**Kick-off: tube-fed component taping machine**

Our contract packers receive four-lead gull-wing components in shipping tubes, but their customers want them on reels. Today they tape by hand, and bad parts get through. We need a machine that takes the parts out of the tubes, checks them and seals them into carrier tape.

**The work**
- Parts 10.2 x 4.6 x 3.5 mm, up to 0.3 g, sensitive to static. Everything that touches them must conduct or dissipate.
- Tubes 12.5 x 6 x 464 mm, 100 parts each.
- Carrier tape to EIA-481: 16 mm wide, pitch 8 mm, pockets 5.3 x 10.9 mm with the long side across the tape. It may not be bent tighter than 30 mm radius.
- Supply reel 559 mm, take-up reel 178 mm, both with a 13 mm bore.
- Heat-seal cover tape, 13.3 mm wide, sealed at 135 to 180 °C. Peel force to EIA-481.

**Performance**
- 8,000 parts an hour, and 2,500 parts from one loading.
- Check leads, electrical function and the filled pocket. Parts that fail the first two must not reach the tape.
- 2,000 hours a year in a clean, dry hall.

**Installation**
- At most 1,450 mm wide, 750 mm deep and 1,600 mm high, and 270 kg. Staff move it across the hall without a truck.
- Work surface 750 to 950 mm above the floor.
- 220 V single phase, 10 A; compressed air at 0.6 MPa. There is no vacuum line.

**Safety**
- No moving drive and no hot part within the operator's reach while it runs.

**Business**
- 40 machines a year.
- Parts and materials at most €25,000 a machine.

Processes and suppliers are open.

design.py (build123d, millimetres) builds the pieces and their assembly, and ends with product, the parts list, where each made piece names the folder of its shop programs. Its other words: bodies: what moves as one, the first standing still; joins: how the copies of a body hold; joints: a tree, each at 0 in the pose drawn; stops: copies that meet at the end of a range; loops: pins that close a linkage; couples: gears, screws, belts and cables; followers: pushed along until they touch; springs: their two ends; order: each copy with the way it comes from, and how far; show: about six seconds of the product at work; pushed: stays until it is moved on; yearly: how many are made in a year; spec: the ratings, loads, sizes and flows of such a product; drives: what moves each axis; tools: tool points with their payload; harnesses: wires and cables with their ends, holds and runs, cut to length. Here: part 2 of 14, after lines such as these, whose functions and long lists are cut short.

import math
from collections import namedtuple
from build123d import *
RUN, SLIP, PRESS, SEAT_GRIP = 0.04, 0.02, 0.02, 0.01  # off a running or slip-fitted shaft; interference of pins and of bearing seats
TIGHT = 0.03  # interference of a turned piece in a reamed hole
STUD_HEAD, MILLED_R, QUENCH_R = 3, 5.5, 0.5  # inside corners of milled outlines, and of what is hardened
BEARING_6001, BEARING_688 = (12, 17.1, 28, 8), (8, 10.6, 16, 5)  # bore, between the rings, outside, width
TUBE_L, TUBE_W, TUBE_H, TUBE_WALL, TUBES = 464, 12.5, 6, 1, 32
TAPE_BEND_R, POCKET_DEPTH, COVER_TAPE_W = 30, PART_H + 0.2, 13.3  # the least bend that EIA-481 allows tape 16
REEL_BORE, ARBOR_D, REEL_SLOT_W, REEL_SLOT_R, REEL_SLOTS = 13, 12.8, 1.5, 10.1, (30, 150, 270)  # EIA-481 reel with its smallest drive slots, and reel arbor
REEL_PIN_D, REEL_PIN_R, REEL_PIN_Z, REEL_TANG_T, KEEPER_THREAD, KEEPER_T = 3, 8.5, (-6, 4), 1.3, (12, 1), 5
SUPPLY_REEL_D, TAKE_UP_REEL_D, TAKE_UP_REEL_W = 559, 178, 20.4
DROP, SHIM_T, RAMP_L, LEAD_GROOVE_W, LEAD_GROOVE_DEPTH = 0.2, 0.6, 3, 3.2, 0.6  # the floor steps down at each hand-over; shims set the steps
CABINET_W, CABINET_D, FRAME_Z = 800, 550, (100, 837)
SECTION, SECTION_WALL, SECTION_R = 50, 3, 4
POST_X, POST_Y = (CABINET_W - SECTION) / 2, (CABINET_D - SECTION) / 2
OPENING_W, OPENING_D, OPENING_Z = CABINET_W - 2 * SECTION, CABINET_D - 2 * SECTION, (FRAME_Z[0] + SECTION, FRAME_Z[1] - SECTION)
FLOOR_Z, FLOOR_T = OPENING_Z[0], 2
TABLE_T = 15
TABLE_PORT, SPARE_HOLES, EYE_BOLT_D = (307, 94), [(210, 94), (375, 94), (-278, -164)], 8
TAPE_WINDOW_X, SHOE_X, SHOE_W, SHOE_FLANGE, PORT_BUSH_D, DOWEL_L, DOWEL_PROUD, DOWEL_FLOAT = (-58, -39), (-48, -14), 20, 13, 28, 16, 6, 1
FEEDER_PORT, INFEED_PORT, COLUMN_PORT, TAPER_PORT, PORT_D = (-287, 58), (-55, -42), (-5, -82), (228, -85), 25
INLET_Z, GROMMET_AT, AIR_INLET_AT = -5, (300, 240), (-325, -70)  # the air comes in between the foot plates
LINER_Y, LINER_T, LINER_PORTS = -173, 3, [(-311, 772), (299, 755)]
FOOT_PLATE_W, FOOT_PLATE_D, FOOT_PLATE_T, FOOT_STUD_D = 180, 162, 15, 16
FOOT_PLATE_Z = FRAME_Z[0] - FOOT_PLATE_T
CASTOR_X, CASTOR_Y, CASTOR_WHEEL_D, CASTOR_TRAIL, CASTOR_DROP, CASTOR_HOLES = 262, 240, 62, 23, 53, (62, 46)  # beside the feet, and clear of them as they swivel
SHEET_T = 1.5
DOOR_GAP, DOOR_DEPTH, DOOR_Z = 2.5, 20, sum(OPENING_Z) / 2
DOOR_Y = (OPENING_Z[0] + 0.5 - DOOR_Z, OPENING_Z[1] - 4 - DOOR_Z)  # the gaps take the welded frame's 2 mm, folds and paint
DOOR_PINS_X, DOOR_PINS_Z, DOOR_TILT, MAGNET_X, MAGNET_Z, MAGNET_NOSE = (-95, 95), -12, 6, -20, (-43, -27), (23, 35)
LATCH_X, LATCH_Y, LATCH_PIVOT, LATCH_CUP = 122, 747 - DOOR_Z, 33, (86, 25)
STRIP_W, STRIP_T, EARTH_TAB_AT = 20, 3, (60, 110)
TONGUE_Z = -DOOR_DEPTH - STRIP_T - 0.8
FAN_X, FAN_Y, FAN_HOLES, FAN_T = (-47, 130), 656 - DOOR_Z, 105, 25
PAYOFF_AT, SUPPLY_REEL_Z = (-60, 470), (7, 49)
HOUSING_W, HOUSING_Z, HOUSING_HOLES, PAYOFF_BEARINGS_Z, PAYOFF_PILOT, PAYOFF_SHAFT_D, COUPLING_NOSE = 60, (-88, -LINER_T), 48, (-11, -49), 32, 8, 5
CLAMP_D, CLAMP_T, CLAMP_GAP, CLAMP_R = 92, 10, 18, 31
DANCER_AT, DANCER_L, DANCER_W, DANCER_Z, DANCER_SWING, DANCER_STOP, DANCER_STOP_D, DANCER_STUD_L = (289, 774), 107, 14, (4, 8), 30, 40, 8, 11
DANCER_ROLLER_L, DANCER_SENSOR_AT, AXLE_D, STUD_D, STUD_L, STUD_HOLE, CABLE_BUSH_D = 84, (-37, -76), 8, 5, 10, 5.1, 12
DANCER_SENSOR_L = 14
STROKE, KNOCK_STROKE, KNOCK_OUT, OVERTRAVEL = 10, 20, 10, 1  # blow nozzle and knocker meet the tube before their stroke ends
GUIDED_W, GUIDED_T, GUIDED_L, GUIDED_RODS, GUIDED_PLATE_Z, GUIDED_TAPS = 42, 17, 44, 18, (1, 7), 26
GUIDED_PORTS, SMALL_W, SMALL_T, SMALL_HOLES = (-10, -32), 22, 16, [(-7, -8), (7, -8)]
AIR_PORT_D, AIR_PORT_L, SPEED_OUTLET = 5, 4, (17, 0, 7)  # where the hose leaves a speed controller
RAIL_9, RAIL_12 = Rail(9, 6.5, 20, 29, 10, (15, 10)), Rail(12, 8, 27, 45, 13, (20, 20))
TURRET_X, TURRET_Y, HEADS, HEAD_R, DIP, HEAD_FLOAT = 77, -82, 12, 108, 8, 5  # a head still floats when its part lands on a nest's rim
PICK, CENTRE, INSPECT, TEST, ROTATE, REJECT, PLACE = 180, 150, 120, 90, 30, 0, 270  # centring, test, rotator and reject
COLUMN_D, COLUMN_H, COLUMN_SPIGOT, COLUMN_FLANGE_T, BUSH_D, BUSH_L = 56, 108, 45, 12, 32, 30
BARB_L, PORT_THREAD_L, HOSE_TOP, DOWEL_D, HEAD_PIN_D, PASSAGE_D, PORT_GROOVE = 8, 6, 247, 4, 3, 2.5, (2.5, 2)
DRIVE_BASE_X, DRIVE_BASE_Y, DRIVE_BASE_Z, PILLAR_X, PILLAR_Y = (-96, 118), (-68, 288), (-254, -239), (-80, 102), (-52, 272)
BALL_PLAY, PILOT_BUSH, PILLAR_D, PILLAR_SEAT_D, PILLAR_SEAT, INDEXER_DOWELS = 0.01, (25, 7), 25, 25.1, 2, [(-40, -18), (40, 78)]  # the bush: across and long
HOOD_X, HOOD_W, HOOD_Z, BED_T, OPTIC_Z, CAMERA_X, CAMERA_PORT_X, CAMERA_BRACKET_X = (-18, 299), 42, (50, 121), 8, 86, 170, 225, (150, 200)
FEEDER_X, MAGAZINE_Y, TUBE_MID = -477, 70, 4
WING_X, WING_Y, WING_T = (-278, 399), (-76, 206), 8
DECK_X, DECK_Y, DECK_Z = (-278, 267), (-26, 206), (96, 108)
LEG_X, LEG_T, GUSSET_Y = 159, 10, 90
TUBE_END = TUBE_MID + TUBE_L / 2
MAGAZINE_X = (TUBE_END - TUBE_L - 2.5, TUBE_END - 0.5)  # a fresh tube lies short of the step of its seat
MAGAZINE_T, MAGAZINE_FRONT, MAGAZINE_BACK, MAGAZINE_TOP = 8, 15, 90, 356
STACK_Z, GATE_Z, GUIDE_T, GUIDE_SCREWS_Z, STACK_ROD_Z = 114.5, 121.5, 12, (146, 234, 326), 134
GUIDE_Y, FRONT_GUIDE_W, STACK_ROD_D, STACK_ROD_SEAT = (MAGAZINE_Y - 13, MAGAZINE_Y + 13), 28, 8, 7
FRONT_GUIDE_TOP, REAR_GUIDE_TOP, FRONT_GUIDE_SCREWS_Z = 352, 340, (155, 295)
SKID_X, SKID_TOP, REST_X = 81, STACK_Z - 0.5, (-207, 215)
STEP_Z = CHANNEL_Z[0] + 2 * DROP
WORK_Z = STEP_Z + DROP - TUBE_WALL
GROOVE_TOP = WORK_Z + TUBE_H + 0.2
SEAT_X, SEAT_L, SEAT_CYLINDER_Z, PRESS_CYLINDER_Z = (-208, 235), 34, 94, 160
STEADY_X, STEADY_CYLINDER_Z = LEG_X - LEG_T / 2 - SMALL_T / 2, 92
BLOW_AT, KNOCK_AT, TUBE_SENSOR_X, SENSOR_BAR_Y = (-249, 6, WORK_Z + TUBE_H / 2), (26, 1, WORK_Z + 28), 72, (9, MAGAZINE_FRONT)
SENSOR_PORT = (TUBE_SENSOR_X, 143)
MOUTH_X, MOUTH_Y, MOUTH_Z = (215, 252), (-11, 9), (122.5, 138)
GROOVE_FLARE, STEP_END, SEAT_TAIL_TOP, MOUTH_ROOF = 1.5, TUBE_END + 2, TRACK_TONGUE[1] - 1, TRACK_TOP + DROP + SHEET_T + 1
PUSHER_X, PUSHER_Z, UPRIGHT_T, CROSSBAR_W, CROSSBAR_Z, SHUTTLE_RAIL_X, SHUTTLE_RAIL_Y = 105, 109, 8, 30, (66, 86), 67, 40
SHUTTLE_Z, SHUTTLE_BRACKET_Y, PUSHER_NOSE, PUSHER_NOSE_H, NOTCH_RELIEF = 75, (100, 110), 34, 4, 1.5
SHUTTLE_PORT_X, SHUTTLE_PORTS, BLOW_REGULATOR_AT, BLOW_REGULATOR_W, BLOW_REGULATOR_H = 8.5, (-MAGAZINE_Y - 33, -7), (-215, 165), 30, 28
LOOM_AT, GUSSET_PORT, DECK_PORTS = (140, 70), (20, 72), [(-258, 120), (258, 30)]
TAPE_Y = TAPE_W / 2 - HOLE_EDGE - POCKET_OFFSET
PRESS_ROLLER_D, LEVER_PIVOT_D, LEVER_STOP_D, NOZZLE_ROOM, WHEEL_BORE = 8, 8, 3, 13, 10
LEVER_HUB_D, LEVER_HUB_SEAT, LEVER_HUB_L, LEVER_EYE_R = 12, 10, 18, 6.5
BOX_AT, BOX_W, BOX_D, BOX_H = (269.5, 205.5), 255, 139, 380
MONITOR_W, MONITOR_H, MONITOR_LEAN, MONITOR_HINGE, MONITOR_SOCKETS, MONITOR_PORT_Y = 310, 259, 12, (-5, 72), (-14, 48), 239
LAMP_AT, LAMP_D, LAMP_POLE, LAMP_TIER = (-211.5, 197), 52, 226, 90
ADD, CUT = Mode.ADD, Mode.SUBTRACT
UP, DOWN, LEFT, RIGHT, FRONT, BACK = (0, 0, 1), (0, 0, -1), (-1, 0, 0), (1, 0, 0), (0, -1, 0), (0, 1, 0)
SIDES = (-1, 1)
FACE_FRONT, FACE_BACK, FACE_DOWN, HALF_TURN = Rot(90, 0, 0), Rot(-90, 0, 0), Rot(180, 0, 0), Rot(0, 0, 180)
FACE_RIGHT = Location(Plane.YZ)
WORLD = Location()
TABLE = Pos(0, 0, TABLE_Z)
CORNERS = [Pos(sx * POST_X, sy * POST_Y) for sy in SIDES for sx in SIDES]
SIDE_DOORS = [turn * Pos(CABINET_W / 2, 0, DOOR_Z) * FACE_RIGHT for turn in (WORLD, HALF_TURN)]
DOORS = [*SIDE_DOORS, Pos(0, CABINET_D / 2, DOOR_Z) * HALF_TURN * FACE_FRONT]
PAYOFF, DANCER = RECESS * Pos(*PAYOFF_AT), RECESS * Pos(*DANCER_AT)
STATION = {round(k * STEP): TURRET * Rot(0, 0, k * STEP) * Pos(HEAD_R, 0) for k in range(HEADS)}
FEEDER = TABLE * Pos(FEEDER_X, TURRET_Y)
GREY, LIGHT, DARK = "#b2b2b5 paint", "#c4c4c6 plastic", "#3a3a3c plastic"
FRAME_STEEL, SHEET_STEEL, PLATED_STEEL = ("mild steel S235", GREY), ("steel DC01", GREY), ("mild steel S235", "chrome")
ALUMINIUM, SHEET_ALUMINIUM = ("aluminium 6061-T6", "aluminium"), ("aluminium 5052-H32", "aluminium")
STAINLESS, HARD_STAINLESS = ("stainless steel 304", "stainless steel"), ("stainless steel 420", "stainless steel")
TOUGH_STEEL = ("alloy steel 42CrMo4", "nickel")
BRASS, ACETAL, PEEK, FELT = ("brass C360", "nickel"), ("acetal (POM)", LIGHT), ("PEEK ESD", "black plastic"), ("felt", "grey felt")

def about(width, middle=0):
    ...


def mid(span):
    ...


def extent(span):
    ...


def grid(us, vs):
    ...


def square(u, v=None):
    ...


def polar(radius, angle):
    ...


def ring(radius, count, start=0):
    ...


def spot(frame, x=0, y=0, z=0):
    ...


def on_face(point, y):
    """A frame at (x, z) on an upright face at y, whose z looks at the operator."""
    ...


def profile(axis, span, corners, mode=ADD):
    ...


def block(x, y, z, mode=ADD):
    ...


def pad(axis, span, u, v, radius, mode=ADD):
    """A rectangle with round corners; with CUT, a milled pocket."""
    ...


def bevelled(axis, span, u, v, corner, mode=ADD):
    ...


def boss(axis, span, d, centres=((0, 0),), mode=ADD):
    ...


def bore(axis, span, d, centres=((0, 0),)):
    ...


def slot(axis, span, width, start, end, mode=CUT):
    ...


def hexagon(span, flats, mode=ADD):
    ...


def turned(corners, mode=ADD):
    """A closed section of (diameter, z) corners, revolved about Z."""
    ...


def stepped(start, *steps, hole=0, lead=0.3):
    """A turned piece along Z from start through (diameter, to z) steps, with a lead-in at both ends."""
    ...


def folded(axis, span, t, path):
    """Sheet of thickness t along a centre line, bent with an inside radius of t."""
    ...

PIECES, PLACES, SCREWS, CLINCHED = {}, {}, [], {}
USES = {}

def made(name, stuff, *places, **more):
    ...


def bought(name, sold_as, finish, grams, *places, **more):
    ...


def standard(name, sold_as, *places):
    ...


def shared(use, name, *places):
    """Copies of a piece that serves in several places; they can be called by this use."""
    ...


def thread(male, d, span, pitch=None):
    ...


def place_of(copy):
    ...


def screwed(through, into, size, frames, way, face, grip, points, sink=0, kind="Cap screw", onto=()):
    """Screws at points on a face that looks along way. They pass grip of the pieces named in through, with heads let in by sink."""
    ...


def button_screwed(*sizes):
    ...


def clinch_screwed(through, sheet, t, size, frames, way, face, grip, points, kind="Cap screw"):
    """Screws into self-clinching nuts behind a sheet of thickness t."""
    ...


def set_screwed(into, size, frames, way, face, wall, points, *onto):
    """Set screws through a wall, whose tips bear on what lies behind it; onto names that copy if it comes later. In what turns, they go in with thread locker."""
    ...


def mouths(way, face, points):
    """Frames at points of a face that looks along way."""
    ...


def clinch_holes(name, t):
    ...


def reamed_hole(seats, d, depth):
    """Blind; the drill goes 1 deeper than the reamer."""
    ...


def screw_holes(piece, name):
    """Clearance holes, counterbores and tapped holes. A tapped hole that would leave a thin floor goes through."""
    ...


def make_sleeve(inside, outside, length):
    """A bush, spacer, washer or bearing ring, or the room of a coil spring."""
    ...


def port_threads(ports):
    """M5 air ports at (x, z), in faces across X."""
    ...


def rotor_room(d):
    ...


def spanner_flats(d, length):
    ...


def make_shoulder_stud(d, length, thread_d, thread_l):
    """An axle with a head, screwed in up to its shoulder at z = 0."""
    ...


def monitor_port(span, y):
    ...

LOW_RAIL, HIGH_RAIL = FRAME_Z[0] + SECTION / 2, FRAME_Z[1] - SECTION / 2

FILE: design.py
RAIL_ENDS = [turn * Pos(side * POST_X, -CABINET_D / 2) for turn in (WORLD, HALF_TURN) for side in SIDES]
made("Post", FRAME_STEEL, *[corner * Pos(0, 0, DOOR_Z) for corner in CORNERS])
made("Top rail", FRAME_STEEL, *[turn * Pos(POST_X, 0, HIGH_RAIL) for turn in (HALF_TURN, WORLD)])
made("Bottom rail", FRAME_STEEL, *[turn * Pos(POST_X, 0, LOW_RAIL) for turn in (HALF_TURN, WORLD)])
made("Cross rail", FRAME_STEEL, Pos(0, POST_Y, HIGH_RAIL))
made("Front sill", FRAME_STEEL, Pos(0, -POST_Y, LOW_RAIL))
made("Rear sill", FRAME_STEEL, Pos(0, POST_Y, LOW_RAIL))
made("Middle rail", FRAME_STEEL, Pos(0, 0, LOW_RAIL))
made("Rail plug", FRAME_STEEL, *[end * Pos(0, 0, HIGH_RAIL) for end in RAIL_ENDS])
made("Rail cap", FRAME_STEEL, *[end * Pos(0, 0, LOW_RAIL) for end in RAIL_ENDS])


def floor_pan(name):
    width = (OPENING_W - SECTION) / 2
    edge, top = (width - FLOOR_T) / 2, -FLOOR_T / 2
    with BuildPart() as pan:
        folded("Y", about(OPENING_D), FLOOR_T, [(-edge, -20), (-edge, top), (edge, top), (edge, -20)])
        if name == "Left floor":
            bore("Z", (-FLOOR_T, 0), 16.3, [(AIR_INLET_AT[0] + POST_X / 2, AIR_INLET_AT[1])])
        clinch_holes(name, FLOOR_T)
    return pan.part


def make_left_floor():
    return floor_pan("Left floor")


def make_right_floor():
    return floor_pan("Right floor")


def make_liner():
    """Back and cheeks of the reel recess."""
    cheek, back, front = (OPENING_W - LINER_T) / 2, LINER_T / 2, SECTION_R - CABINET_D / 2 - LINER_Y
    with BuildPart() as liner:
        folded("Z", (FLOOR_Z, FRAME_Z[1]), LINER_T, [(-cheek, front), (-cheek, back), (cheek, back), (cheek, front)])
        bore("Y", (0, LINER_T), 22, [PAYOFF_AT])
        bore("Y", (0, LINER_T), 16, LINER_PORTS)
        bore("Y", (0, LINER_T), STUD_HOLE, [DANCER_AT])
        bore("Y", (0, LINER_T), CABLE_BUSH_D, [Vector(DANCER_AT) + DANCER_SENSOR_AT])
        screw_holes(liner, "Liner")
    return liner.part


def make_door_strip():
    """The door shuts on its face, so it is stitch-welded from behind only, clear of the latch tongues."""
    with BuildPart() as strip:
        block(about(OPENING_D - SECTION), (-STRIP_W, 0), (-STRIP_T, 0))
    return strip.part


made("Left floor", FRAME_STEEL, Pos(-POST_X / 2, 0, FLOOR_Z))
made("Right floor", FRAME_STEEL, Pos(POST_X / 2, 0, FLOOR_Z))
made("Liner", FRAME_STEEL, Pos(0, LINER_Y, 0))
made("Door strip", FRAME_STEEL, *[door * Pos(0, extent(OPENING_Z) / 2, -DOOR_DEPTH) for door in DOORS])


def make_foot_plate():
    """Origin on the foot's axis; turned over for the other hand."""
    edge = 2 - SECTION / 2
    x, y = edge + FOOT_PLATE_W, edge + FOOT_PLATE_D
    with BuildPart() as plate:
        pad("Z", about(FOOT_PLATE_T), (edge, x), (edge, y), 6)
        bore("Z", about(FOOT_PLATE_T), FOOT_STUD_D)
        bore("Z", about(FOOT_PLATE_T), 6, [(POST_X - CASTOR_X + u, POST_Y - CASTOR_Y + v) for u, v in square(*CASTOR_HOLES)])
    return plate.part


def make_levelling_foot():
    with BuildPart() as foot:
        turned([(0, 0), (112, 0), (112, 5), (108, 17, 3), (98, 20), (68, 20), (60, 29), (38, 42), (16, 42), (16, 135), (0, 135)])
        hexagon((42, 54), 27)
        bore("Z", (0, 30), 9, [(33, 0)])  # anchor hole
    return foot.part


def make_castor_fork():
    axle = (CASTOR_TRAIL, -CASTOR_DROP)
    with BuildPart() as fork:
        pad("Z", (-3, 0), about(78), about(62), 6)
        stepped(-16, (56, -10), (58, -6), (50, -3), lead=1)
        for side in SIDES:
            profile("Y", about(3, side * 16), [(-22, -15), (22, -15), (axle[0] + 9, axle[1] - 8, 6), (axle[0] - 10, axle[1] - 8, 6), (-22, -32, 10)])
        boss("Y", about(40), 8, [axle])
        screw_holes(fork, "Castor fork")
    return fork.part


def make_castor_wheel():
    with BuildPart() as wheel:
        turned([(8.1, -14.4), (18, -14.4), (18, -7), (42, -7), (44, -12), (CASTOR_WHEEL_D, -12, 4), (CASTOR_WHEEL_D, 12, 4), (44, 12), (42, 7), (18, 7), (18, 14.4), (8.1, 14.4)])
    return wheel.part


CASTORS = [Pos(x, y, FOOT_PLATE_Z) for x, y in square(2 * CASTOR_X, 2 * CASTOR_Y)]
made("Foot plate", FRAME_STEEL, *[corner * Pos(0, 0, FOOT_PLATE_Z + FOOT_PLATE_T / 2) * turn for corner, turn in zip(CORNERS, (WORLD, Rot(0, 180, 0), FACE_DOWN, HALF_TURN))])
bought("Levelling foot", "levelling foot 112 mm, M16 stud, 1500 kg", "chrome", 850, *CORNERS, threads=[thread(True, 16, (54, 135))])
standard("Foot nut", "ISO4032 M16", *[corner * Pos(0, 0, FOOT_PLATE_Z) * FACE_DOWN for corner in CORNERS])
bought("Castor fork", "swivel castor 62 mm, 120 kg", "zinc steel", 300, *CASTORS)
bought("Castor wheel", "swivel castor 62 mm, 120 kg", LIGHT, 90, *[castor * on_face((CASTOR_TRAIL, -CASTOR_DROP), 0) for castor in CASTORS])
screwed("Castor fork", "Foot plate", "M6x12", CASTORS, DOWN, -3, 3, square(*CASTOR_HOLES))


def make_table():
    through = (-TABLE_T, 0)
    with BuildPart() as table:
        pad("Z", through, about(CABINET_W), about(CABINET_D), 8)
        pad("Z", (-WING_T, 0), [FEEDER_X + x + 0.2 for x in WING_X], about(extent(WING_Y) + 0.4, TURRET_Y + mid(WING_Y)), 6, CUT)
        bore("Z", through, COLUMN_SPIGOT, [(TURRET_X, TURRET_Y)])
        bore("Z", (-TABLE_T, PILLAR_SEAT - TABLE_T), PILLAR_SEAT_D, [(TURRET_X + x, TURRET_Y + y) for x, y in grid(PILLAR_X, PILLAR_Y)])
        bore("Z", through, 30, [TABLE_PORT])
        bore("Z", through, EYE_BOLT_D, SPARE_HOLES)  # tapped for the eye bolts that lift the table
        bore("Z", through, PORT_BUSH_D, LOOM_PORTS)
        bore("Z", through, DOWEL_D - PRESS, [tuple(spot(place_of(dowel))[:2]) for dowel in USES["Table dowel"]])
        monitor_port(through, MONITOR_PORT_Y)
        bore("Z", through, 12, [LAMP_AT])
        slot("Z", through, 40, (BOX_AT[0] - 30, BOX_AT[1] - 15), (BOX_AT[0] + 30, BOX_AT[1] - 15))  # into the control box
        pad("Z", through, TAPE_WINDOW_X, about(SHOE_W + 8, TAPE_SHOE.position.Y), 3.5, CUT)  # carrier tape rises here
        bore("Z", (-2, 0), 40.5, [tuple(STATION[REJECT].position)[:2]])  # seat of the reject cup
        screw_holes(table, "Table")
    return table.part


def make_tape_shoe():
    """The carrier tape's pockets slide round it into the table's window."""
    (face, tail), wall, bottom = SHOE_X, TAPE_WINDOW_X[1] - 0.2, -SHOE_FLANGE
    with BuildPart() as shoe:
        profile("Y", about(SHOE_W), [(face - 1, TABLE_T), (face - 1, bottom), (tail, bottom), (tail, 0), (wall, 0), (wall, TABLE_T)])
        boss("Y", about(SHOE_W), 2 * TAPE_BEND_R, [(face + TAPE_BEND_R, TABLE_T - 1)], Mode.INTERSECT)
        screw_holes(shoe, "Tape shoe")
    return shoe.part


for common, sold_as in {"Dowel pin": f"ISO2338 {DOWEL_D}x{DOWEL_L}", "Short pin": "ISO2338 3x12", "Long pin": "ISO2338 3x24", "Nut M4": "ISO4032 M4", "Lock nut M5": "ISO7040 M5"}.items():
    standard(common, sold_as)


def dowel_holes(name):
    """Slip fits in the foot of a stand, over the pins that locate it on the table."""
    reamed_hole(mouths(DOWN, 0, DOWELS[name]), DOWEL_D, DOWEL_PROUD + 1)


def hole_and_slot(way, face, points):
    """Slip fits for two pins that stand far apart: a round hole takes the first, and a slot that points at it the second."""
    first, second = map(Vector, points)
    reach, depth = (second - first).normalized() * DOWEL_FLOAT, DOWEL_PROUD + 1
    reamed_hole(mouths(way, face, points[:1]), DOWEL_D, depth)
    slot("Z", sorted((face, face - way[2] * depth)), DOWEL_D + SLIP, tuple(second - reach), tuple(second + reach))


def dowel_seats(top, points):
    """Press fits in a base, for the pins that locate what stands on it."""
    reamed_hole(mouths(UP, top, points), DOWEL_D - PRESS, DOWEL_L - DOWEL_PROUD)


def dowelled(name, points):
    DOWELS[name] = points
    shared("Table dowel", "Dowel pin", *[place * Pos(x, y, DOWEL_PROUD - DOWEL_L) for place in PLACES[name] for x, y in points])


DOWELS, TAPE_SHOE = {}, TABLE * Pos(0, TURRET_Y - HEAD_R + TAPE_Y, -TABLE_T)
LOOM_PORTS = [FEEDER_PORT, INFEED_PORT, COLUMN_PORT, TAPER_PORT, tuple(spot(STATION[INSPECT], CAMERA_PORT_X)[:2])]
made("Table", PLATED_STEEL, TABLE)
made("Tape shoe", ACETAL, TAPE_SHOE)
bought("Port bush", "push-in cable grommet for a 28 mm hole", "grey rubber", 3, *[TABLE * Pos(*port, -TABLE_T) * FACE_DOWN for port in LOOM_PORTS], material="TPE")
screwed("Tape shoe", "Table", "M3x12", TAPE_SHOE, DOWN, -SHOE_FLANGE, SHOE_FLANGE, grid([SHOE_X[1] - 6], about(10)), 7)
screwed("Table, Top rail", "Rail plug", "M8x25", TABLE, UP, 0, TABLE_T + SECTION_WALL, square(2 * POST_X, 2 * POST_Y), 9)


def door_pan(opening):
    """Outer face on z = 0, four flanges folded inward, two latch cut-outs; the bottom flange drops over two pins in the sill."""
    width, skin = about(opening - 2 * DOOR_GAP), -SHEET_T / 2
    for axis, length, breadth in (("Y", DOOR_Y, width), ("X", width, DOOR_Y)):
        low, high = about(extent(breadth) - SHEET_T, mid(breadth))
        folded(axis, about(extent(length) - 4 * SHEET_T - 1, mid(length)), SHEET_T, [(low, -DOOR_DEPTH), (low, skin), (high, skin), (high, -DOOR_DEPTH)])
    for side, x in zip(SIDES, DOOR_PINS_X):
        pad("Z", (-SHEET_T, 0), about(LATCH_CUP[0] + 0.6, side * LATCH_X), about(LATCH_CUP[1] + 0.6, LATCH_Y), 1, CUT)
        slot("Y", (DOOR_Y[0], DOOR_Y[0] + SHEET_T), 7, *grid(about(4, x), [DOOR_PINS_Z]))


def make_side_door():
    with BuildPart() as door:
        door_pan(OPENING_D)
        bore("Z", (-SHEET_T, 0), 104, grid(FAN_X, [FAN_Y]))
        clinch_holes("Side door", SHEET_T)
        screw_holes(door, "Side door")
    return door.part


def make_rear_door():
    with BuildPart() as door:
        door_pan(OPENING_W)
        clinch_holes("Rear door", SHEET_T)
    return door.part


def make_latch_case():
    with BuildPart() as case:
        pad("Z", (0, 1.5), about(103), about(32), 3)
        pad("Z", (-16, 0), about(LATCH_CUP[0]), about(LATCH_CUP[1]), 2)
        pad("Z", (-12, 1.5), (-41, 20), about(21), 2, CUT)  # finger well
        bore("Z", (-16, 1.5), 10, [(LATCH_PIVOT, 0)])
        screw_holes(case, "Latch case")
    return case.part


def make_latch_handle():
    with BuildPart() as handle:
        pad("Z", (1.6, 4), (-58, 0), about(15), 2)
        stepped(TONGUE_Z, (13, -16.1), (10 - RUN, 1.6), (20, 4.5))
        block(about(7), about(7), (TONGUE_Z - 2.8, TONGUE_Z))
        block(about(1.5), about(9), (2.5, 4.5), CUT)  # keyhole
        screw_holes(handle, "Latch handle")
    return handle.part


def make_latch_tongue():
    with BuildPart() as tongue:
        pad("Z", (-3, 0), about(16), (-8, 33), 4)
        block(about(7.2), about(7.2), (-3, 0), CUT)
    return tongue.part


def make_door_magnet():
    """Hangs between the latches, where the door opens first; its nose reaches under the strip to the skin."""
    with BuildPart() as magnet:
        block(about(46), (0, 4), MAGNET_Z)
        block(about(26), (4, MAGNET_NOSE[0]), MAGNET_Z)
        block(about(26), MAGNET_NOSE, (MAGNET_Z[0], -SHEET_T))
        screw_holes(magnet, "Door magnet")
    return magnet.part


def make_earth_tab():
    """Origin on the sheet, under the blade's tip."""
    with BuildPart() as tab:
        folded("Y", about(6.3), 0.8, [(-19, 0.4), (-11, 0.4), (-11, 5), (0, 5)])
    return tab.part


LATCHES = [door * Pos(side * LATCH_X, LATCH_Y) for door in DOORS for side in SIDES]
LATCH_AXES = [latch * Pos(LATCH_PIVOT, 0) for latch in LATCHES]
TONGUES = [axis * Pos(0, 0, TONGUE_Z) for axis in LATCH_AXES]
SILLS = [door * Pos(0, -extent(OPENING_Z) / 2) for door in DOORS]
CATCHES = [door * Pos(MAGNET_X, extent(OPENING_Z) / 2) * HALF_TURN for door in DOORS]
made("Side door", SHEET_STEEL, *SIDE_DOORS)
made("Rear door", SHEET_STEEL, DOORS[2])
bought("Latch case", "flush quarter-turn panel latch 103 x 32 with detents", "dark grey paint", 70, *LATCHES)
bought("Latch handle", "flush quarter-turn panel latch 103 x 32 with detents", "chrome", 35, *LATCH_AXES)
made("Latch tongue", STAINLESS, *TONGUES)
standard("Tongue washer", "ISO7089 M4", *[tongue * Pos(0, 0, -3.8) for tongue in TONGUES])
bought("Door magnet", "magnetic door catch 40 N with two interlock reed contacts 24 V", DARK, 25, *CATCHES)
bought("Earth tab", "weld-on earthing tab 6.3", "zinc steel", 1, *[sill * Pos(*EARTH_TAB_AT, -SHEET_T) * FACE_DOWN for sill in SILLS])
for door, latches in (("Side door", LATCHES[:4]), ("Rear door", LATCHES[4:])):
    clinch_screwed("Latch case", door, SHEET_T, "M3x6", latches, UP, 1.5, 1.5, grid(about(96), [0]), "Button screw")
screwed("Latch tongue, Tongue washer", "Latch handle", "M4x10", TONGUES, DOWN, -3.8, 1, [(0, 0)])
screwed("Door magnet", "Top rail", "M4x10", CATCHES[:2], BACK, 4, 4, grid(about(36), [mid(MAGNET_Z)]))
screwed("Door magnet", "Cross rail", "M4x10", CATCHES[2], BACK, 4, 4, grid(about(36), [mid(MAGNET_Z)]))
# Screws come up through the sills, threaded in their top walls; their ends are the pins that hold the doors' feet
for door, rail, sill in zip(("Side door-1", "Side door-2", "Rear door-1"), ("Bottom rail", "Bottom rail", "Rear sill"), SILLS):
    screwed("", rail, "M6x60", sill, FRONT, -SECTION, SECTION - SECTION_WALL, grid(DOOR_PINS_X, [DOOR_PINS_Z]), onto=[door])


def make_fan_guard():
    """Pressed filter guard: a square flange, a raised rim, rings and spokes."""
    with BuildPart() as guard:
        pad("Z", (0, 0.8), about(114), about(114), 4)
        bore("Z", (0, 0.8), 102)
        turned([(106, 0.8), (100, 4.5), (84, 5), (80, 3.5), (80, 2.5), (84, 4), (98, 3.6), (102, 0.8)])
        for d in range(16, 80, 12):
            turned([(d, 2.5), (d + 5, 2.5), (d + 5, 3.5), (d, 3.5)])
        boss("Z", (2.5, 3.5), 9)
        for angle in (45, 135):
            slot("Z", (2.5, 3.5), 3, polar(40, angle), polar(-40, angle), ADD)
        screw_holes(guard, "Fan guard")
    return guard.part


def make_fan():
    with BuildPart() as fan:
        pad("Z", (-FAN_T, 0), about(120), about(120), 6)
        bore("Z", (-FAN_T, 0), 115)
        boss("Z", (-FAN_T, -2), 42)
        for angle in (45, 135):
            slot("Z", (-FAN_T, -22.5), 5, polar(58, angle), polar(-58, angle), ADD)
        with Locations(*[Rot(0, 0, k * 360 / 7) * Pos(36, 0, -12) * Rot(40, 0, 0) for k in range(7)]):
            Box(38, 22, 1.2)
        screw_holes(fan, "Fan")
    return fan.part


FANS = [door * Pos(x, FAN_Y) for door in SIDE_DOORS for x in FAN_X]
bought("Fan guard", "pressed filter guard for a 120 mm fan", "stainless steel", 35, *FANS)
bought("Fan", "axial fan 120 x 25, 24 V 3 W", "#77777b plastic", 160, *[fan * Pos(0, 0, -SHEET_T) for fan in FANS])
shared("Fan nut", "Nut M4", *[fan * Pos(x, y, -FAN_T) * FACE_DOWN for fan in PLACES["Fan"] for x, y in square(FAN_HOLES)])
button_screwed("Fan guard, Side door, Fan", "Nut M4", "M4x35", FANS, UP, 0.8, 0.8 + SHEET_T + FAN_T, square(FAN_HOLES))


# Payoff

def make_payoff_housing():
    """Both bearings sit in one bore, between its shoulder and the liner."""
    with BuildPart() as housing:
        bevelled("Z", HOUSING_Z, about(HOUSING_W), about(HOUSING_W), 2)
        bore("Z", HOUSING_Z, 24)
        bore("Z", (PAYOFF_BEARINGS_Z[1], HOUSING_Z[1]), PAYOFF_SEAT)
        bore("Z", (HOUSING_Z[0], PAYOFF_BEARINGS_Z[1] - COUPLING_NOSE + 1), PAYOFF_PILOT + 1)  # the rigid coupling centres the motor
        slot("Y", (0, HOUSING_W / 2), 12, (0, -76), (0, -60))  # reaches the coupling's screws
        screw_holes(housing, "Payoff housing")
    return housing.part


def make_payoff_spindle():
    d = BEARING_6001[0]
    with BuildPart() as spindle:
        stepped(-67, (d, -LINER_T), (16, 1), (50, SUPPLY_REEL_Z[0]), (ARBOR_D, SUPPLY_REEL_Z[1] - 1), (d - RUN, 166), lead=1)
        for span in ((-67, -55), (SUPPLY_REEL_Z[1] + 20, 166)):
            block(about(d), (d / 2 - 1, d), span, CUT)  # flats for the set screws
    return spindle.part


def make_payoff_coupling():
    with BuildPart() as coupling:
        stepped(-29, (26, 0), (16, COUPLING_NOSE), hole=PAYOFF_SHAFT_D)
        bore("Z", (-14, COUPLING_NOSE), BEARING_6001[0])
        screw_holes(coupling, "Payoff coupling")
    return coupling.part


def make_outer_spacer():
    return make_sleeve(24, BEARING_6001[2] - 0.1, BEARING_GAP)


def make_inner_spacer():
    return make_sleeve(BEARING_6001[0] + 0.1, 16, BEARING_GAP)


def make_payoff_motor():
    with BuildPart() as motor:
        pad("Z", (-6, 0), about(HOUSING_W), about(HOUSING_W), 4)
        stepped(-105, (42, -48), (45, 0), (PAYOFF_PILOT - RUN, 2), lead=1)
        rotor_room(PAYOFF_SHAFT_D)
        screw_holes(motor, "Payoff motor")
    return motor.part


def reel_slots(width):
    """The drive slots of an EIA-481 reel."""
    with Locations(*[Rot(0, 0, angle) * Pos(REEL_SLOT_R / 2, 0, width / 2) for angle in REEL_SLOTS]):
        Box(REEL_SLOT_R, REEL_SLOT_W, width, mode=CUT)


def make_reel_pin():
    """Pressed in up to its tang, which lies along the radius."""
    with BuildPart() as pin:
        stepped(REEL_PIN_Z[0], (REEL_PIN_D + TIGHT, REEL_PIN_Z[1]))
        for side in SIDES:
            block(about(2 * REEL_PIN_D), (side * REEL_TANG_T / 2, side * REEL_PIN_D), (0, REEL_PIN_Z[1]), CUT)
    return pin.part


def make_supply_reel():
    width, flange = extent(SUPPLY_REEL_Z), 3
    with BuildPart() as reel:
        stepped(0, (SUPPLY_REEL_D, flange), (120, width - flange), (SUPPLY_REEL_D, width), hole=REEL_BORE)
        slot("Z", (width - flange, width), 35, (0, 82), (0, 177))
        reel_slots(width)
    return reel.part


def make_clamp_disc():
    """Its three pins turn the reel."""
    with BuildPart() as disc:
        stepped(0, (CLAMP_D, CLAMP_T), hole=BEARING_6001[0], lead=0.5)
        bore("Z", (0, CLAMP_T), REEL_PIN_D, CLAMP_PINS)
        screw_holes(disc, "Clamp disc")
    return disc.part


def make_clamp_spacer():
    return make_sleeve(6.6, 12, CLAMP_GAP)


def make_clamp_hub():
    with BuildPart() as hub:
        stepped(0, (CLAMP_D, CLAMP_T), (46, 38), hole=BEARING_6001[0], lead=0.5)
        screw_holes(hub, "Clamp hub")
    return hub.part


PAYOFF_MOTOR, COUPLING = PAYOFF * Pos(0, 0, HOUSING_Z[0]), PAYOFF * Pos(0, 0, PAYOFF_BEARINGS_Z[1] - COUPLING_NOSE)
PAYOFF_SEAT, BEARING_GAP = BEARING_6001[2] - SEAT_GRIP, extent(PAYOFF_BEARINGS_Z) - BEARING_6001[3]
CLAMP_HUB, CLAMP_PINS = PAYOFF * Pos(0, 0, SUPPLY_REEL_Z[1] + CLAMP_T + CLAMP_GAP), [polar(REEL_PIN_R, angle) for angle in REEL_SLOTS]
made("Payoff housing", ALUMINIUM, PAYOFF)
standard("Payoff bearing outer", "BEARING 6001", *[PAYOFF * Pos(0, 0, z) for z in PAYOFF_BEARINGS_Z])
standard("Payoff bearing inner", "BEARING 6001", *[PAYOFF * Pos(0, 0, z) for z in PAYOFF_BEARINGS_Z])
made("Outer spacer", ALUMINIUM, PAYOFF * Pos(0, 0, PAYOFF_BEARINGS_Z[0] - BEARING_GAP))
made("Inner spacer", ALUMINIUM, *PLACES["Outer spacer"])
made("Payoff spindle", STAINLESS, PAYOFF)
made("Payoff coupling", STAINLESS, COUPLING)
bought("Payoff motor", "planetary gear motor 42 mm, 24 V 6 W, 10 rpm, 2 N m", "zinc steel", 520, PAYOFF_MOTOR)
bought("Payoff motor shaft", "planetary gear motor 42 mm, 24 V 6 W, 10 rpm, 2 N m", "steel", 30, PAYOFF_MOTOR)
bought("Supply reel", "22 inch reel of carrier tape 16, level wound", "#b2b2b5 plastic", 1800, PAYOFF * Pos(0, 0, SUPPLY_REEL_Z[0]), prop=True)
made("Clamp disc", ALUMINIUM, PAYOFF * Pos(0, 0, SUPPLY_REEL_Z[1]))
made("Reel pin", TOUGH_STEEL, *[PAYOFF * Rot(0, 0, angle) * Pos(REEL_PIN_R, 0, SUPPLY_REEL_Z[1]) * FACE_DOWN for angle in REEL_SLOTS])
made("Clamp spacer", ALUMINIUM, *[CLAMP_HUB * Pos(x, y, -CLAMP_GAP) for x, y in ring(CLAMP_R, 3, 90)])
made("Clamp hub", ALUMINIUM, CLAMP_HUB)
button_screwed("Liner", "Payoff housing", "M5x12", PAYOFF, UP, 0, LINER_T, square(HOUSING_HOLES))
screwed("Payoff motor", "Payoff housing", "M5x16", PAYOFF_MOTOR, DOWN, -6, 6, square(HOUSING_HOLES))
screwed("Clamp hub, Clamp spacer", "Clamp disc", "M6x30", CLAMP_HUB, UP, CLAMP_T, CLAMP_T + CLAMP_GAP, ring(CLAMP_R, 3, 90), 6.5)
set_screwed("Clamp hub", "M8x10", CLAMP_HUB, BACK, 23, 18, [(0, 24)], "Payoff spindle-1")
set_screwed("Payoff coupling", "M5x8", COUPLING, BACK, 13, 8, [(0, -7)])
set_screwed("Payoff coupling", "M5x8", COUPLING, BACK, 13, 9.5, [(0, -22)], "Payoff motor shaft-1")


def make_dancer_arm():
    with BuildPart() as arm:
        slot("Z", DANCER_Z, DANCER_W, (0, 0), (0, -DANCER_L), ADD)
        bore("Z", DANCER_Z, LEVER_HUB_SEAT)
        screw_holes(arm, "Dancer arm")
    return arm.part


def make_dancer_pivot():
    return make_shoulder_stud(LEVER_PIVOT_D, DANCER_Z[0] + LEVER_HUB_L + 0.2, STUD_D, DANCER_STUD_L)  # the arm turns on a long hub


def make_dancer_spacer():
    return make_sleeve(AXLE_D, 14, DANCER_Z[0] - 0.1)

def make_dancer_axle():
    length = DANCER_ROLLER_L + 0.4
    with BuildPart() as axle:
        stepped(0, (AXLE_D - RUN, length), (AXLE_D + 4, length + STUD_HEAD), lead=0.2)
        spanner_flats(AXLE_D, length)
        screw_holes(axle, "Dancer axle")
    return axle.part


def make_dancer_roller():
    """Its rear flange stands just behind the tape's line, and keeps the tape off the arm."""
    with BuildPart() as roller:
        stepped(0, (2 * TAPE_BEND_R + 18, 1.5), (2 * TAPE_BEND_R, DANCER_ROLLER_L - 3), (2 * TAPE_BEND_R + 18, DANCER_ROLLER_L), hole=8.1)
    return roller.part


def make_dancer_stop():
    with BuildPart() as stop:
        stepped(0, (DANCER_STOP_D, DANCER_Z[1]))
        screw_holes(stop, "Dancer stop")
    return stop.part


def make_dancer_sensor():
    with BuildPart() as sensor:
        pad("Z", (0, 1.5), about(18), about(29), 1.5)
        stepped(-DANCER_SENSOR_L, (CABLE_BUSH_D - 0.4, DANCER_Z[0] - 1.5))  # its barrel lies behind the liner
        screw_holes(sensor, "Dancer sensor")
    return sensor.part


DANCER_END = DANCER * Pos(0, -DANCER_L, DANCER_Z[1])
DANCER_STOPS = [DANCER * Rot(0, 0, angle) * Pos(side * (DANCER_W + DANCER_STOP_D) / 2, -DANCER_STOP) for angle, side in ((0, 1), (-DANCER_SWING, -1))]
made("Dancer arm", STAINLESS, DANCER)
made("Dancer pivot", STAINLESS, DANCER)
made("Dancer spacer", ACETAL, DANCER)
made("Dancer axle", STAINLESS, DANCER_END)
made("Dancer roller", ACETAL, DANCER_END * Pos(0, 0, 0.2))
shared("Dancer nut", "Lock nut M5", DANCER * Pos(0, 0, -LINER_T) * FACE_DOWN)
made("Dancer stop", STAINLESS, *DANCER_STOPS)
bought("Dancer sensor", "flanged inductive proximity switch 24 V, range 4 mm", LIGHT, 15, DANCER * Pos(*DANCER_SENSOR_AT))
button_screwed("Liner", "Dancer stop", "M4x8", DANCER_STOPS, DOWN, -LINER_T, LINER_T, [(0, 0)])
button_screwed("Dancer sensor", "Liner", "M3x6", DANCER * Pos(*DANCER_SENSOR_AT), UP, 1.5, 1.5, grid(about(9), [10]))
button_screwed("Dancer arm", "Dancer axle", "M5x12", DANCER_END, DOWN, -extent(DANCER_Z), extent(DANCER_Z), [(0, 0)])


# Tube feeder

def make_feeder_plate():
    with BuildPart() as plate:
        pad("Z", (-WING_T, 0), WING_X, WING_Y, 6)
        bore("Z", (-WING_T, 0), PORT_BUSH_D + 1, [(FEEDER_PORT[0] - FEEDER_X, FEEDER_PORT[1] - TURRET_Y)])
        screw_holes(plate, "Feeder plate")
    return plate.part


def make_feeder_leg():
    with BuildPart() as leg:
        block(about(LEG_T), DECK_Y, (0, DECK_Z[0]))
        bore("X", about(LEG_T), PORT_D, [LOOM_AT])  # hoses pass here
        bore("X", about(LEG_T), 3, [(y, STEADY_CYLINDER_Z + z) for y, z in SMALL_HOLES])
        screw_holes(leg, "Feeder leg")
    return leg.part


def make_feeder_gusset():
    with BuildPart() as gusset:
        profile("Y", about(LEG_T), [(0, 22), (46, 22), (92, 48), (92, DECK_Z[0]), (0, DECK_Z[0])])
        bore("Y", about(LEG_T), 14, [GUSSET_PORT])
        screw_holes(gusset, "Feeder gusset")
    return gusset.part


def make_feeder_deck():
    with BuildPart() as deck:
        pad("Z", DECK_Z, DECK_X, DECK_Y, 2)
        for side in SIDES:
            slot("Z", DECK_Z, UPRIGHT_T + 3, (side * PUSHER_X, -CROSSBAR_W / 2), (side * PUSHER_X, MAGAZINE_Y + CROSSBAR_W / 2))
        bore("Z", DECK_Z, 26, grid(about(2 * STEADY_X), [0]))
        for x in SEAT_X:
            pad("Z", DECK_Z, about(GUIDED_W, x), about(GUIDED_T + 1), 3.5, CUT)
        bore("Z", DECK_Z, 13, [*DECK_PORTS, BLOW_REGULATOR_AT])
        screw_holes(deck, "Feeder deck")
    return deck.part


GUSSETS = [FEEDER * Pos(0, GUSSET_Y) * turn * Pos(LEG_X + LEG_T / 2, 0) for turn in (HALF_TURN, WORLD)]
LEG_SCREWS = grid(about(2 * LEG_X), (30, 115, 190))
made("Feeder plate", PLATED_STEEL, FEEDER)
made("Feeder leg", ALUMINIUM, *[FEEDER * Pos(side * LEG_X, 0) for side in SIDES])
made("Feeder gusset", ALUMINIUM, *GUSSETS)
made("Feeder deck", ALUMINIUM, FEEDER)
screwed("Feeder plate", "Table", "M6x12", FEEDER, UP, 0, WING_T, grid((95, 135), (80, 180)), 2.5)
screwed("Feeder plate", "Feeder leg", "M5x16", FEEDER, DOWN, -WING_T, WING_T, LEG_SCREWS, 5.2)
screwed("Feeder deck", "Feeder leg", "M5x16", FEEDER, UP, DECK_Z[1], extent(DECK_Z), LEG_SCREWS, 5.5)
screwed("Feeder deck", "Feeder gusset", "M4x16", GUSSETS, UP, DECK_Z[1], extent(DECK_Z), [(14, 0), (86, 0)], 4.5)
screwed("Feeder leg", "Feeder gusset", "M4x16", GUSSETS, LEFT, -LEG_T, LEG_T, [(0, 34), (0, 60)])


def magazine_post(name, hand, reach):
    """An angle: its inner corner is on x = 0, and its front leg reaches toward the other post."""
    back, inner = -hand * MAGAZINE_T, MAGAZINE_FRONT + MAGAZINE_T
    with BuildPart() as post:
        profile("Z", (DECK_Z[1], MAGAZINE_TOP), [(back, MAGAZINE_FRONT), (hand * reach, MAGAZINE_FRONT), (hand * reach, inner), (0, inner), (0, MAGAZINE_BACK), (back, MAGAZINE_BACK)])
        pad("X", (back, hand * reach), (0, 36), (DECK_Z[0], 132), 4, CUT)  # the tube leaves under the front leg
        screw_holes(post, name)
    return post.part


def make_left_magazine_post():
    return magazine_post("Left magazine post", 1, 44)


def make_right_magazine_post():
    return magazine_post("Right magazine post", -1, 29)


def guide_bar(width, top):
    half = GUIDE_T / 2
    profile("X", (0, width), [(-half, GATE_Z), (half, GATE_Z), (half, top - 8), (half - 3, top), (3 - half, top), (-half, top - 8)])


def make_right_tube_guide():
    with BuildPart() as guide:
        guide_bar(28, FRONT_GUIDE_TOP)
        screw_holes(guide, "Right tube guide")
    return guide.part


def make_narrow_tube_guide():
    with BuildPart() as guide:
        guide_bar(14, REAR_GUIDE_TOP)
        screw_holes(guide, "Narrow tube guide")
    return guide.part


def make_front_tube_guide():
    with BuildPart() as guide:
        guide_bar(FRONT_GUIDE_W, FRONT_GUIDE_TOP)
        bore("X", (0, FRONT_GUIDE_W), STACK_ROD_SEAT, [(0, STACK_ROD_Z)])
        screw_holes(guide, "Front tube guide")
    return guide.part


def make_rear_tube_guide():
    with BuildPart() as guide:
        guide_bar(36, REAR_GUIDE_TOP)
        screw_holes(guide, "Rear tube guide")
    return guide.part


def make_stack_rod():
    """Keeps the lower tubes from bowing forward with the shuttle."""
    with BuildPart() as rod:
        stepped(0, (STACK_ROD_SEAT + TIGHT, FRONT_GUIDE_W), (STACK_ROD_D, 170), lead=0.8)
    return rod.part


LEFT_POST, RIGHT_POST = [FEEDER * Pos(x, 0) for x in MAGAZINE_X]
made("Left magazine post", ALUMINIUM, LEFT_POST)
made("Right magazine post", ALUMINIUM, RIGHT_POST)
made("Right tube guide", ALUMINIUM, RIGHT_POST * Pos(0, GUIDE_Y[0]) * HALF_TURN)
made("Narrow tube guide", ALUMINIUM, RIGHT_POST * Pos(0, GUIDE_Y[1]) * HALF_TURN)
made("Front tube guide", ALUMINIUM, LEFT_POST * Pos(0, GUIDE_Y[0]))
made("Rear tube guide", ALUMINIUM, LEFT_POST * Pos(0, GUIDE_Y[1]))
made("Stack rod", TOUGH_STEEL, LEFT_POST * Pos(0, GUIDE_Y[0], STACK_ROD_Z) * FACE_RIGHT)
for post, guide in (("Right", "Right"), ("Right", "Narrow"), ("Left", "Rear")):
    screwed(f"{post} magazine post", f"{guide} tube guide", "M4x12", PLACES[f"{guide} tube guide"], LEFT, -MAGAZINE_T, MAGAZINE_T, grid([0], GUIDE_SCREWS_Z), 4.2)
screwed("Front tube guide", "Left magazine post", "M4x20", PLACES["Front tube guide"], RIGHT, FRONT_GUIDE_W, FRONT_GUIDE_W, grid([0], FRONT_GUIDE_SCREWS_Z), 15)
screwed("Feeder deck", "Left magazine post", "M4x20", LEFT_POST, DOWN, DECK_Z[0], extent(DECK_Z), grid([-MAGAZINE_T / 2], (44, 76)))
screwed("Feeder deck", "Right magazine post", "M4x20", RIGHT_POST, DOWN, DECK_Z[0], extent(DECK_Z), grid([MAGAZINE_T / 2], (44, 76)))


def make_tube():
    with BuildPart() as tube:
        bevelled("X", about(TUBE_L), about(TUBE_W), (0, TUBE_H), 0.8)
        block(about(TUBE_L), about(TUBE_W - 2 * TUBE_WALL), (TUBE_WALL, TUBE_H - TUBE_WALL), CUT)
    return tube.part


def make_skid():
    """The empty tube is set down here and pushed off over the ramp."""
    with BuildPart() as skid:
        profile("X", about(14), [(-25, DECK_Z[1]), (82, DECK_Z[1]), (82, SKID_TOP), (-9, SKID_TOP), (-25, DECK_Z[1] + 2)])
        screw_holes(skid, "Skid")
    return skid.part


def make_end_rest():
    with BuildPart() as rest:
        block(about(22), (14, 82), (DECK_Z[1], SKID_TOP))
        screw_holes(rest, "End rest")
    return rest.part


bought("Tube", "conductive shipping tube 12.5 x 6 x 464 with 100 parts", "#1c1c1e plastic", 40,
       *[FEEDER * Pos(mid(MAGAZINE_X), MAGAZINE_Y, STACK_Z + k * TUBE_H) for k in range(TUBES)], prop=True)
bought("Working tube", "antistatic shipping tube 12.5 x 6 x 464", "#dcdcde plastic", 40, FEEDER * Pos(TUBE_MID, 0, WORK_Z), prop=True)
made("Skid", STAINLESS, *[FEEDER * Pos(side * SKID_X, 0) for side in SIDES])
made("End rest", STAINLESS, *[FEEDER * Pos(x, 0) for x in REST_X])
for bar in ("Skid", "End rest"):
    screwed(bar, "Feeder deck", "M3x10", PLACES[bar], UP, SKID_TOP, SKID_TOP - DECK_Z[1], [(0, 30), (0, 54)], 3.5)


def make_crossbar():
    with BuildPart() as bar:
        block(about(2 * PUSHER_X - UPRIGHT_T), about(CROSSBAR_W), CROSSBAR_Z)
        bore("Y", about(CROSSBAR_W), 5.2, [(0, SHUTTLE_Z)])
        screw_holes(bar, "Crossbar")
    return bar.part


def make_shuttle_upright():
    with BuildPart() as upright:
        block(about(UPRIGHT_T), about(CROSSBAR_W), (CROSSBAR_Z[0], PUSHER_Z))
        screw_holes(upright, "Shuttle upright")
    return upright.part


def make_pusher():
    """The notch takes one tube and ends behind the rear guides' faces, the tail carries the stack, the nose pushes the empty tube off."""
    notch, nose, tail = TUBE_W / 2 + 0.25, STACK_Z + PUSHER_NOSE_H, STACK_Z + TUBE_H - 0.3
    wall = notch + NOTCH_RELIEF
    with BuildPart() as pusher:
        profile("X", about(28), [(-PUSHER_NOSE, PUSHER_Z), (84, PUSHER_Z), (84, tail), (wall + 0.8, tail), (wall, tail - 0.8), (wall, STACK_Z), (-notch, STACK_Z),
                                 (-notch, nose - 1), (-notch - 1, nose), (-PUSHER_NOSE, nose)])
        screw_holes(pusher, "Pusher")
    return pusher.part


def make_shuttle_bracket():
    with BuildPart() as bracket:
        block(about(26), SHUTTLE_BRACKET_Y, (64, DECK_Z[0]))
        bore("Y", SHUTTLE_BRACKET_Y, 12, [(0, SHUTTLE_Z)])
        screw_holes(bracket, "Shuttle bracket")
    return bracket.part


def make_shuttle_cylinder():
    with BuildPart() as body:
        stepped(-MAGAZINE_Y - 40, (19, -MAGAZINE_Y - 26), (17.5, -16), (19, 0), (12, 10), lead=0.5)
        bore("Z", (-MAGAZINE_Y - 24, -14), 16)
        bore("Z", (-14, 10), 6)
        bore("X", (SHUTTLE_PORT_X, SHUTTLE_PORT_X + 2), 10, grid([0], SHUTTLE_PORTS))
        bore("X", about(2 * AIR_PORT_L, SHUTTLE_PORT_X), AIR_PORT_D, grid([0], SHUTTLE_PORTS))
    return body.part


def make_shuttle_rod():
    shoulder = SHUTTLE_BRACKET_Y[1] - MAGAZINE_Y - CROSSBAR_W / 2
    with BuildPart() as rod:
        stepped(-MAGAZINE_Y - 24, (16 - RUN, -MAGAZINE_Y - 14), (6 - RUN, shoulder), (5, shoulder + CROSSBAR_W + 7))
    return rod.part


SHUTTLE, SHUTTLE_CYLINDER = FEEDER * Pos(0, MAGAZINE_Y), FEEDER * on_face((0, SHUTTLE_Z), SHUTTLE_BRACKET_Y[1])
SHUTTLE_RAILS = [FEEDER * Pos(side * SHUTTLE_RAIL_X, SHUTTLE_RAIL_Y, DECK_Z[0]) * FACE_DOWN for side in SIDES]
SHUTTLE_CARRIAGES = [SHUTTLE * Pos(side * SHUTTLE_RAIL_X, 0, DECK_Z[0]) * FACE_DOWN for side in SIDES]
UPRIGHTS = [SHUTTLE * turn * Pos(PUSHER_X, 0) for turn in (HALF_TURN, WORLD)]
bought("Shuttle rail", "miniature linear guide size 9 x 120", "steel", 45, *SHUTTLE_RAILS)
bought("Shuttle carriage", "miniature linear guide size 9 x 120", "steel", 16, *SHUTTLE_CARRIAGES)
made("Crossbar", ALUMINIUM, SHUTTLE)
made("Shuttle upright", ALUMINIUM, *UPRIGHTS)
made("Pusher", STAINLESS, *[SHUTTLE * Pos(side * PUSHER_X, 0) for side in SIDES])
made("Shuttle bracket", ALUMINIUM, FEEDER)
bought("Shuttle cylinder", "round air cylinder 16 x 70 with reed switches", "stainless steel", 85, SHUTTLE_CYLINDER,
       threads=[thread(True, 12, (0, 10), 1), *port_threads(grid([SHUTTLE_PORT_X], SHUTTLE_PORTS))])
bought("Shuttle rod", "round air cylinder 16 x 70 with reed switches", "chrome", 35, SHUTTLE_CYLINDER, threads=[thread(True, 5, (50, 62))])
shared("Shuttle nut", "Lock nut M5", SHUTTLE * on_face((0, SHUTTLE_Z), -CROSSBAR_W / 2))
screwed("Shuttle rail", "Feeder deck", "M3x8", SHUTTLE_RAILS, UP, RAIL_9.h, RAIL_9.h, grid([0], (-50, 10, 50)), 3.5)
screwed("Crossbar", "Shuttle carriage", "M3x20", SHUTTLE_CARRIAGES, UP, RAIL_9.top + extent(CROSSBAR_Z), extent(CROSSBAR_Z), square(*RAIL_9.holes), 3)
screwed("Shuttle upright", "Crossbar", "M4x12", UPRIGHTS, RIGHT, UPRIGHT_T / 2, UPRIGHT_T, grid(about(16), [mid(CROSSBAR_Z)]), 4.2)
screwed("Pusher", "Shuttle upright", "M3x12", UPRIGHTS, UP, STACK_Z + TUBE_H, STACK_Z + TUBE_H - PUSHER_Z, grid([0], about(24)), 6)
screwed("Feeder deck", "Shuttle bracket", "M4x16", FEEDER, UP, DECK_Z[1], extent(DECK_Z), grid(about(16), [mid(SHUTTLE_BRACKET_Y)]), 4.5)


def make_seat_bracket():
    with BuildPart() as bracket:
        block(about(GUIDED_W), (GUIDED_T / 2, GUIDED_T / 2 + 15), (SEAT_CYLINDER_Z - GUIDED_L, DECK_Z[0]))
        screw_holes(bracket, "Seat bracket")
    return bracket.part


def make_seat_shim():
    """Chosen from sheets of 0.3 to 1, so that the parts step down from the seat onto the track."""
    with BuildPart() as shim:
        pad("Z", (0, SHIM_T), about(SEAT_L), about(GUIDED_T - 2), 2)
        screw_holes(shim, "Seat shim")
    return shim.part


def make_tail_seat():
    with BuildPart() as seat:
        pad("Z", (SEAT_Z, WORK_Z), about(SEAT_L), about(GUIDED_T - 2), 2)
        screw_holes(seat, "Tail seat")
    return seat.part


def make_mouth_seat():
    """Its step stops the tube's end and is shorter than half a part; behind it the vibrating track reaches over the seat."""
    with BuildPart() as seat:
        pad("Z", (SEAT_Z, STEP_Z), about(SEAT_L), about(GUIDED_T - 2), 2)
        block((-SEAT_L / 2, TUBE_END - SEAT_X[1]), about(GUIDED_T), (WORK_Z, STEP_Z), CUT)
        block((STEP_END - SEAT_X[1], SEAT_L / 2), about(GUIDED_T), (SEAT_TAIL_TOP, STEP_Z), CUT)
        screw_holes(seat, "Mouth seat")
    return seat.part


def tube_groove(span):
    """Centres the rising tube from anywhere in the shuttle's notch, and leaves it free to slide up to the step."""
    half, bottom = TUBE_W / 2 + 0.2, MOUTH_Z[0]
    flank = [(half + GROOVE_FLARE, bottom), (half, bottom + GROOVE_FLARE), (half, GROOVE_TOP)]
    profile("X", span, flank + [(-y, z) for y, z in flank[::-1]], CUT)


def make_press_pad():
    with BuildPart() as press:
        block(about(SEAT_L), (-10, 14), (MOUTH_Z[0], PAD_TOP))
        tube_groove(about(SEAT_L))
        screw_holes(press, "Press pad")
    return press.part


def make_tube_mouth():
    with BuildPart() as mouth:
        block(MOUTH_X, MOUTH_Y, MOUTH_Z)
        tube_groove(MOUTH_X)
        block((STEP_END, MOUTH_X[1]), MOUTH_Y, (MOUTH_Z[0], MOUTH_ROOF), CUT)  # clears the vibrating track and its covers
        screw_holes(mouth, "Tube mouth")
    return mouth.part


def make_mouth_bracket():
    (front, back), foot = MOUTH_Y, MOUTH_Z[1]
    with BuildPart() as bracket:
        profile("X", MOUTH_X, [(front, foot), (back, foot), (back, 175), (back - 7, 175), (back - 7, foot + 10), (front, foot + 10)])
        screw_holes(bracket, "Mouth bracket")
    return bracket.part


def make_sensor_bar():
    left, right = KNOCK_AT[0] - SMALL_W / 2, MAGAZINE_X[1] + MAGAZINE_T
    with BuildPart() as bar:
        profile("Y", SENSOR_BAR_Y, [(left, 135), (right, 135), (right, 175), (MOUTH_X[0], 175), (MOUTH_X[0], 157, MILLED_R), (left + SMALL_W, 157, MILLED_R), (left + SMALL_W, 165), (left, 165)])
        bore("Y", SENSOR_BAR_Y, CABLE_BUSH_D, [SENSOR_PORT])
        screw_holes(bar, "Sensor bar")
    return bar.part


def make_tube_sensor():
    with BuildPart() as sensor:
        pad("Z", (0, 8), about(28), about(28), 1.5)
        boss("Y", (-15, -14), 4, grid(about(8), [5]))  # lenses
        screw_holes(sensor, "Tube sensor")
    return sensor.part


def make_knock_rod():
    with BuildPart() as rod:
        stepped(-KNOCK_STROKE - 12, (6 - RUN, -KNOCK_STROKE - 6), (4 - RUN, 0.5), (6, 3))
    return rod.part
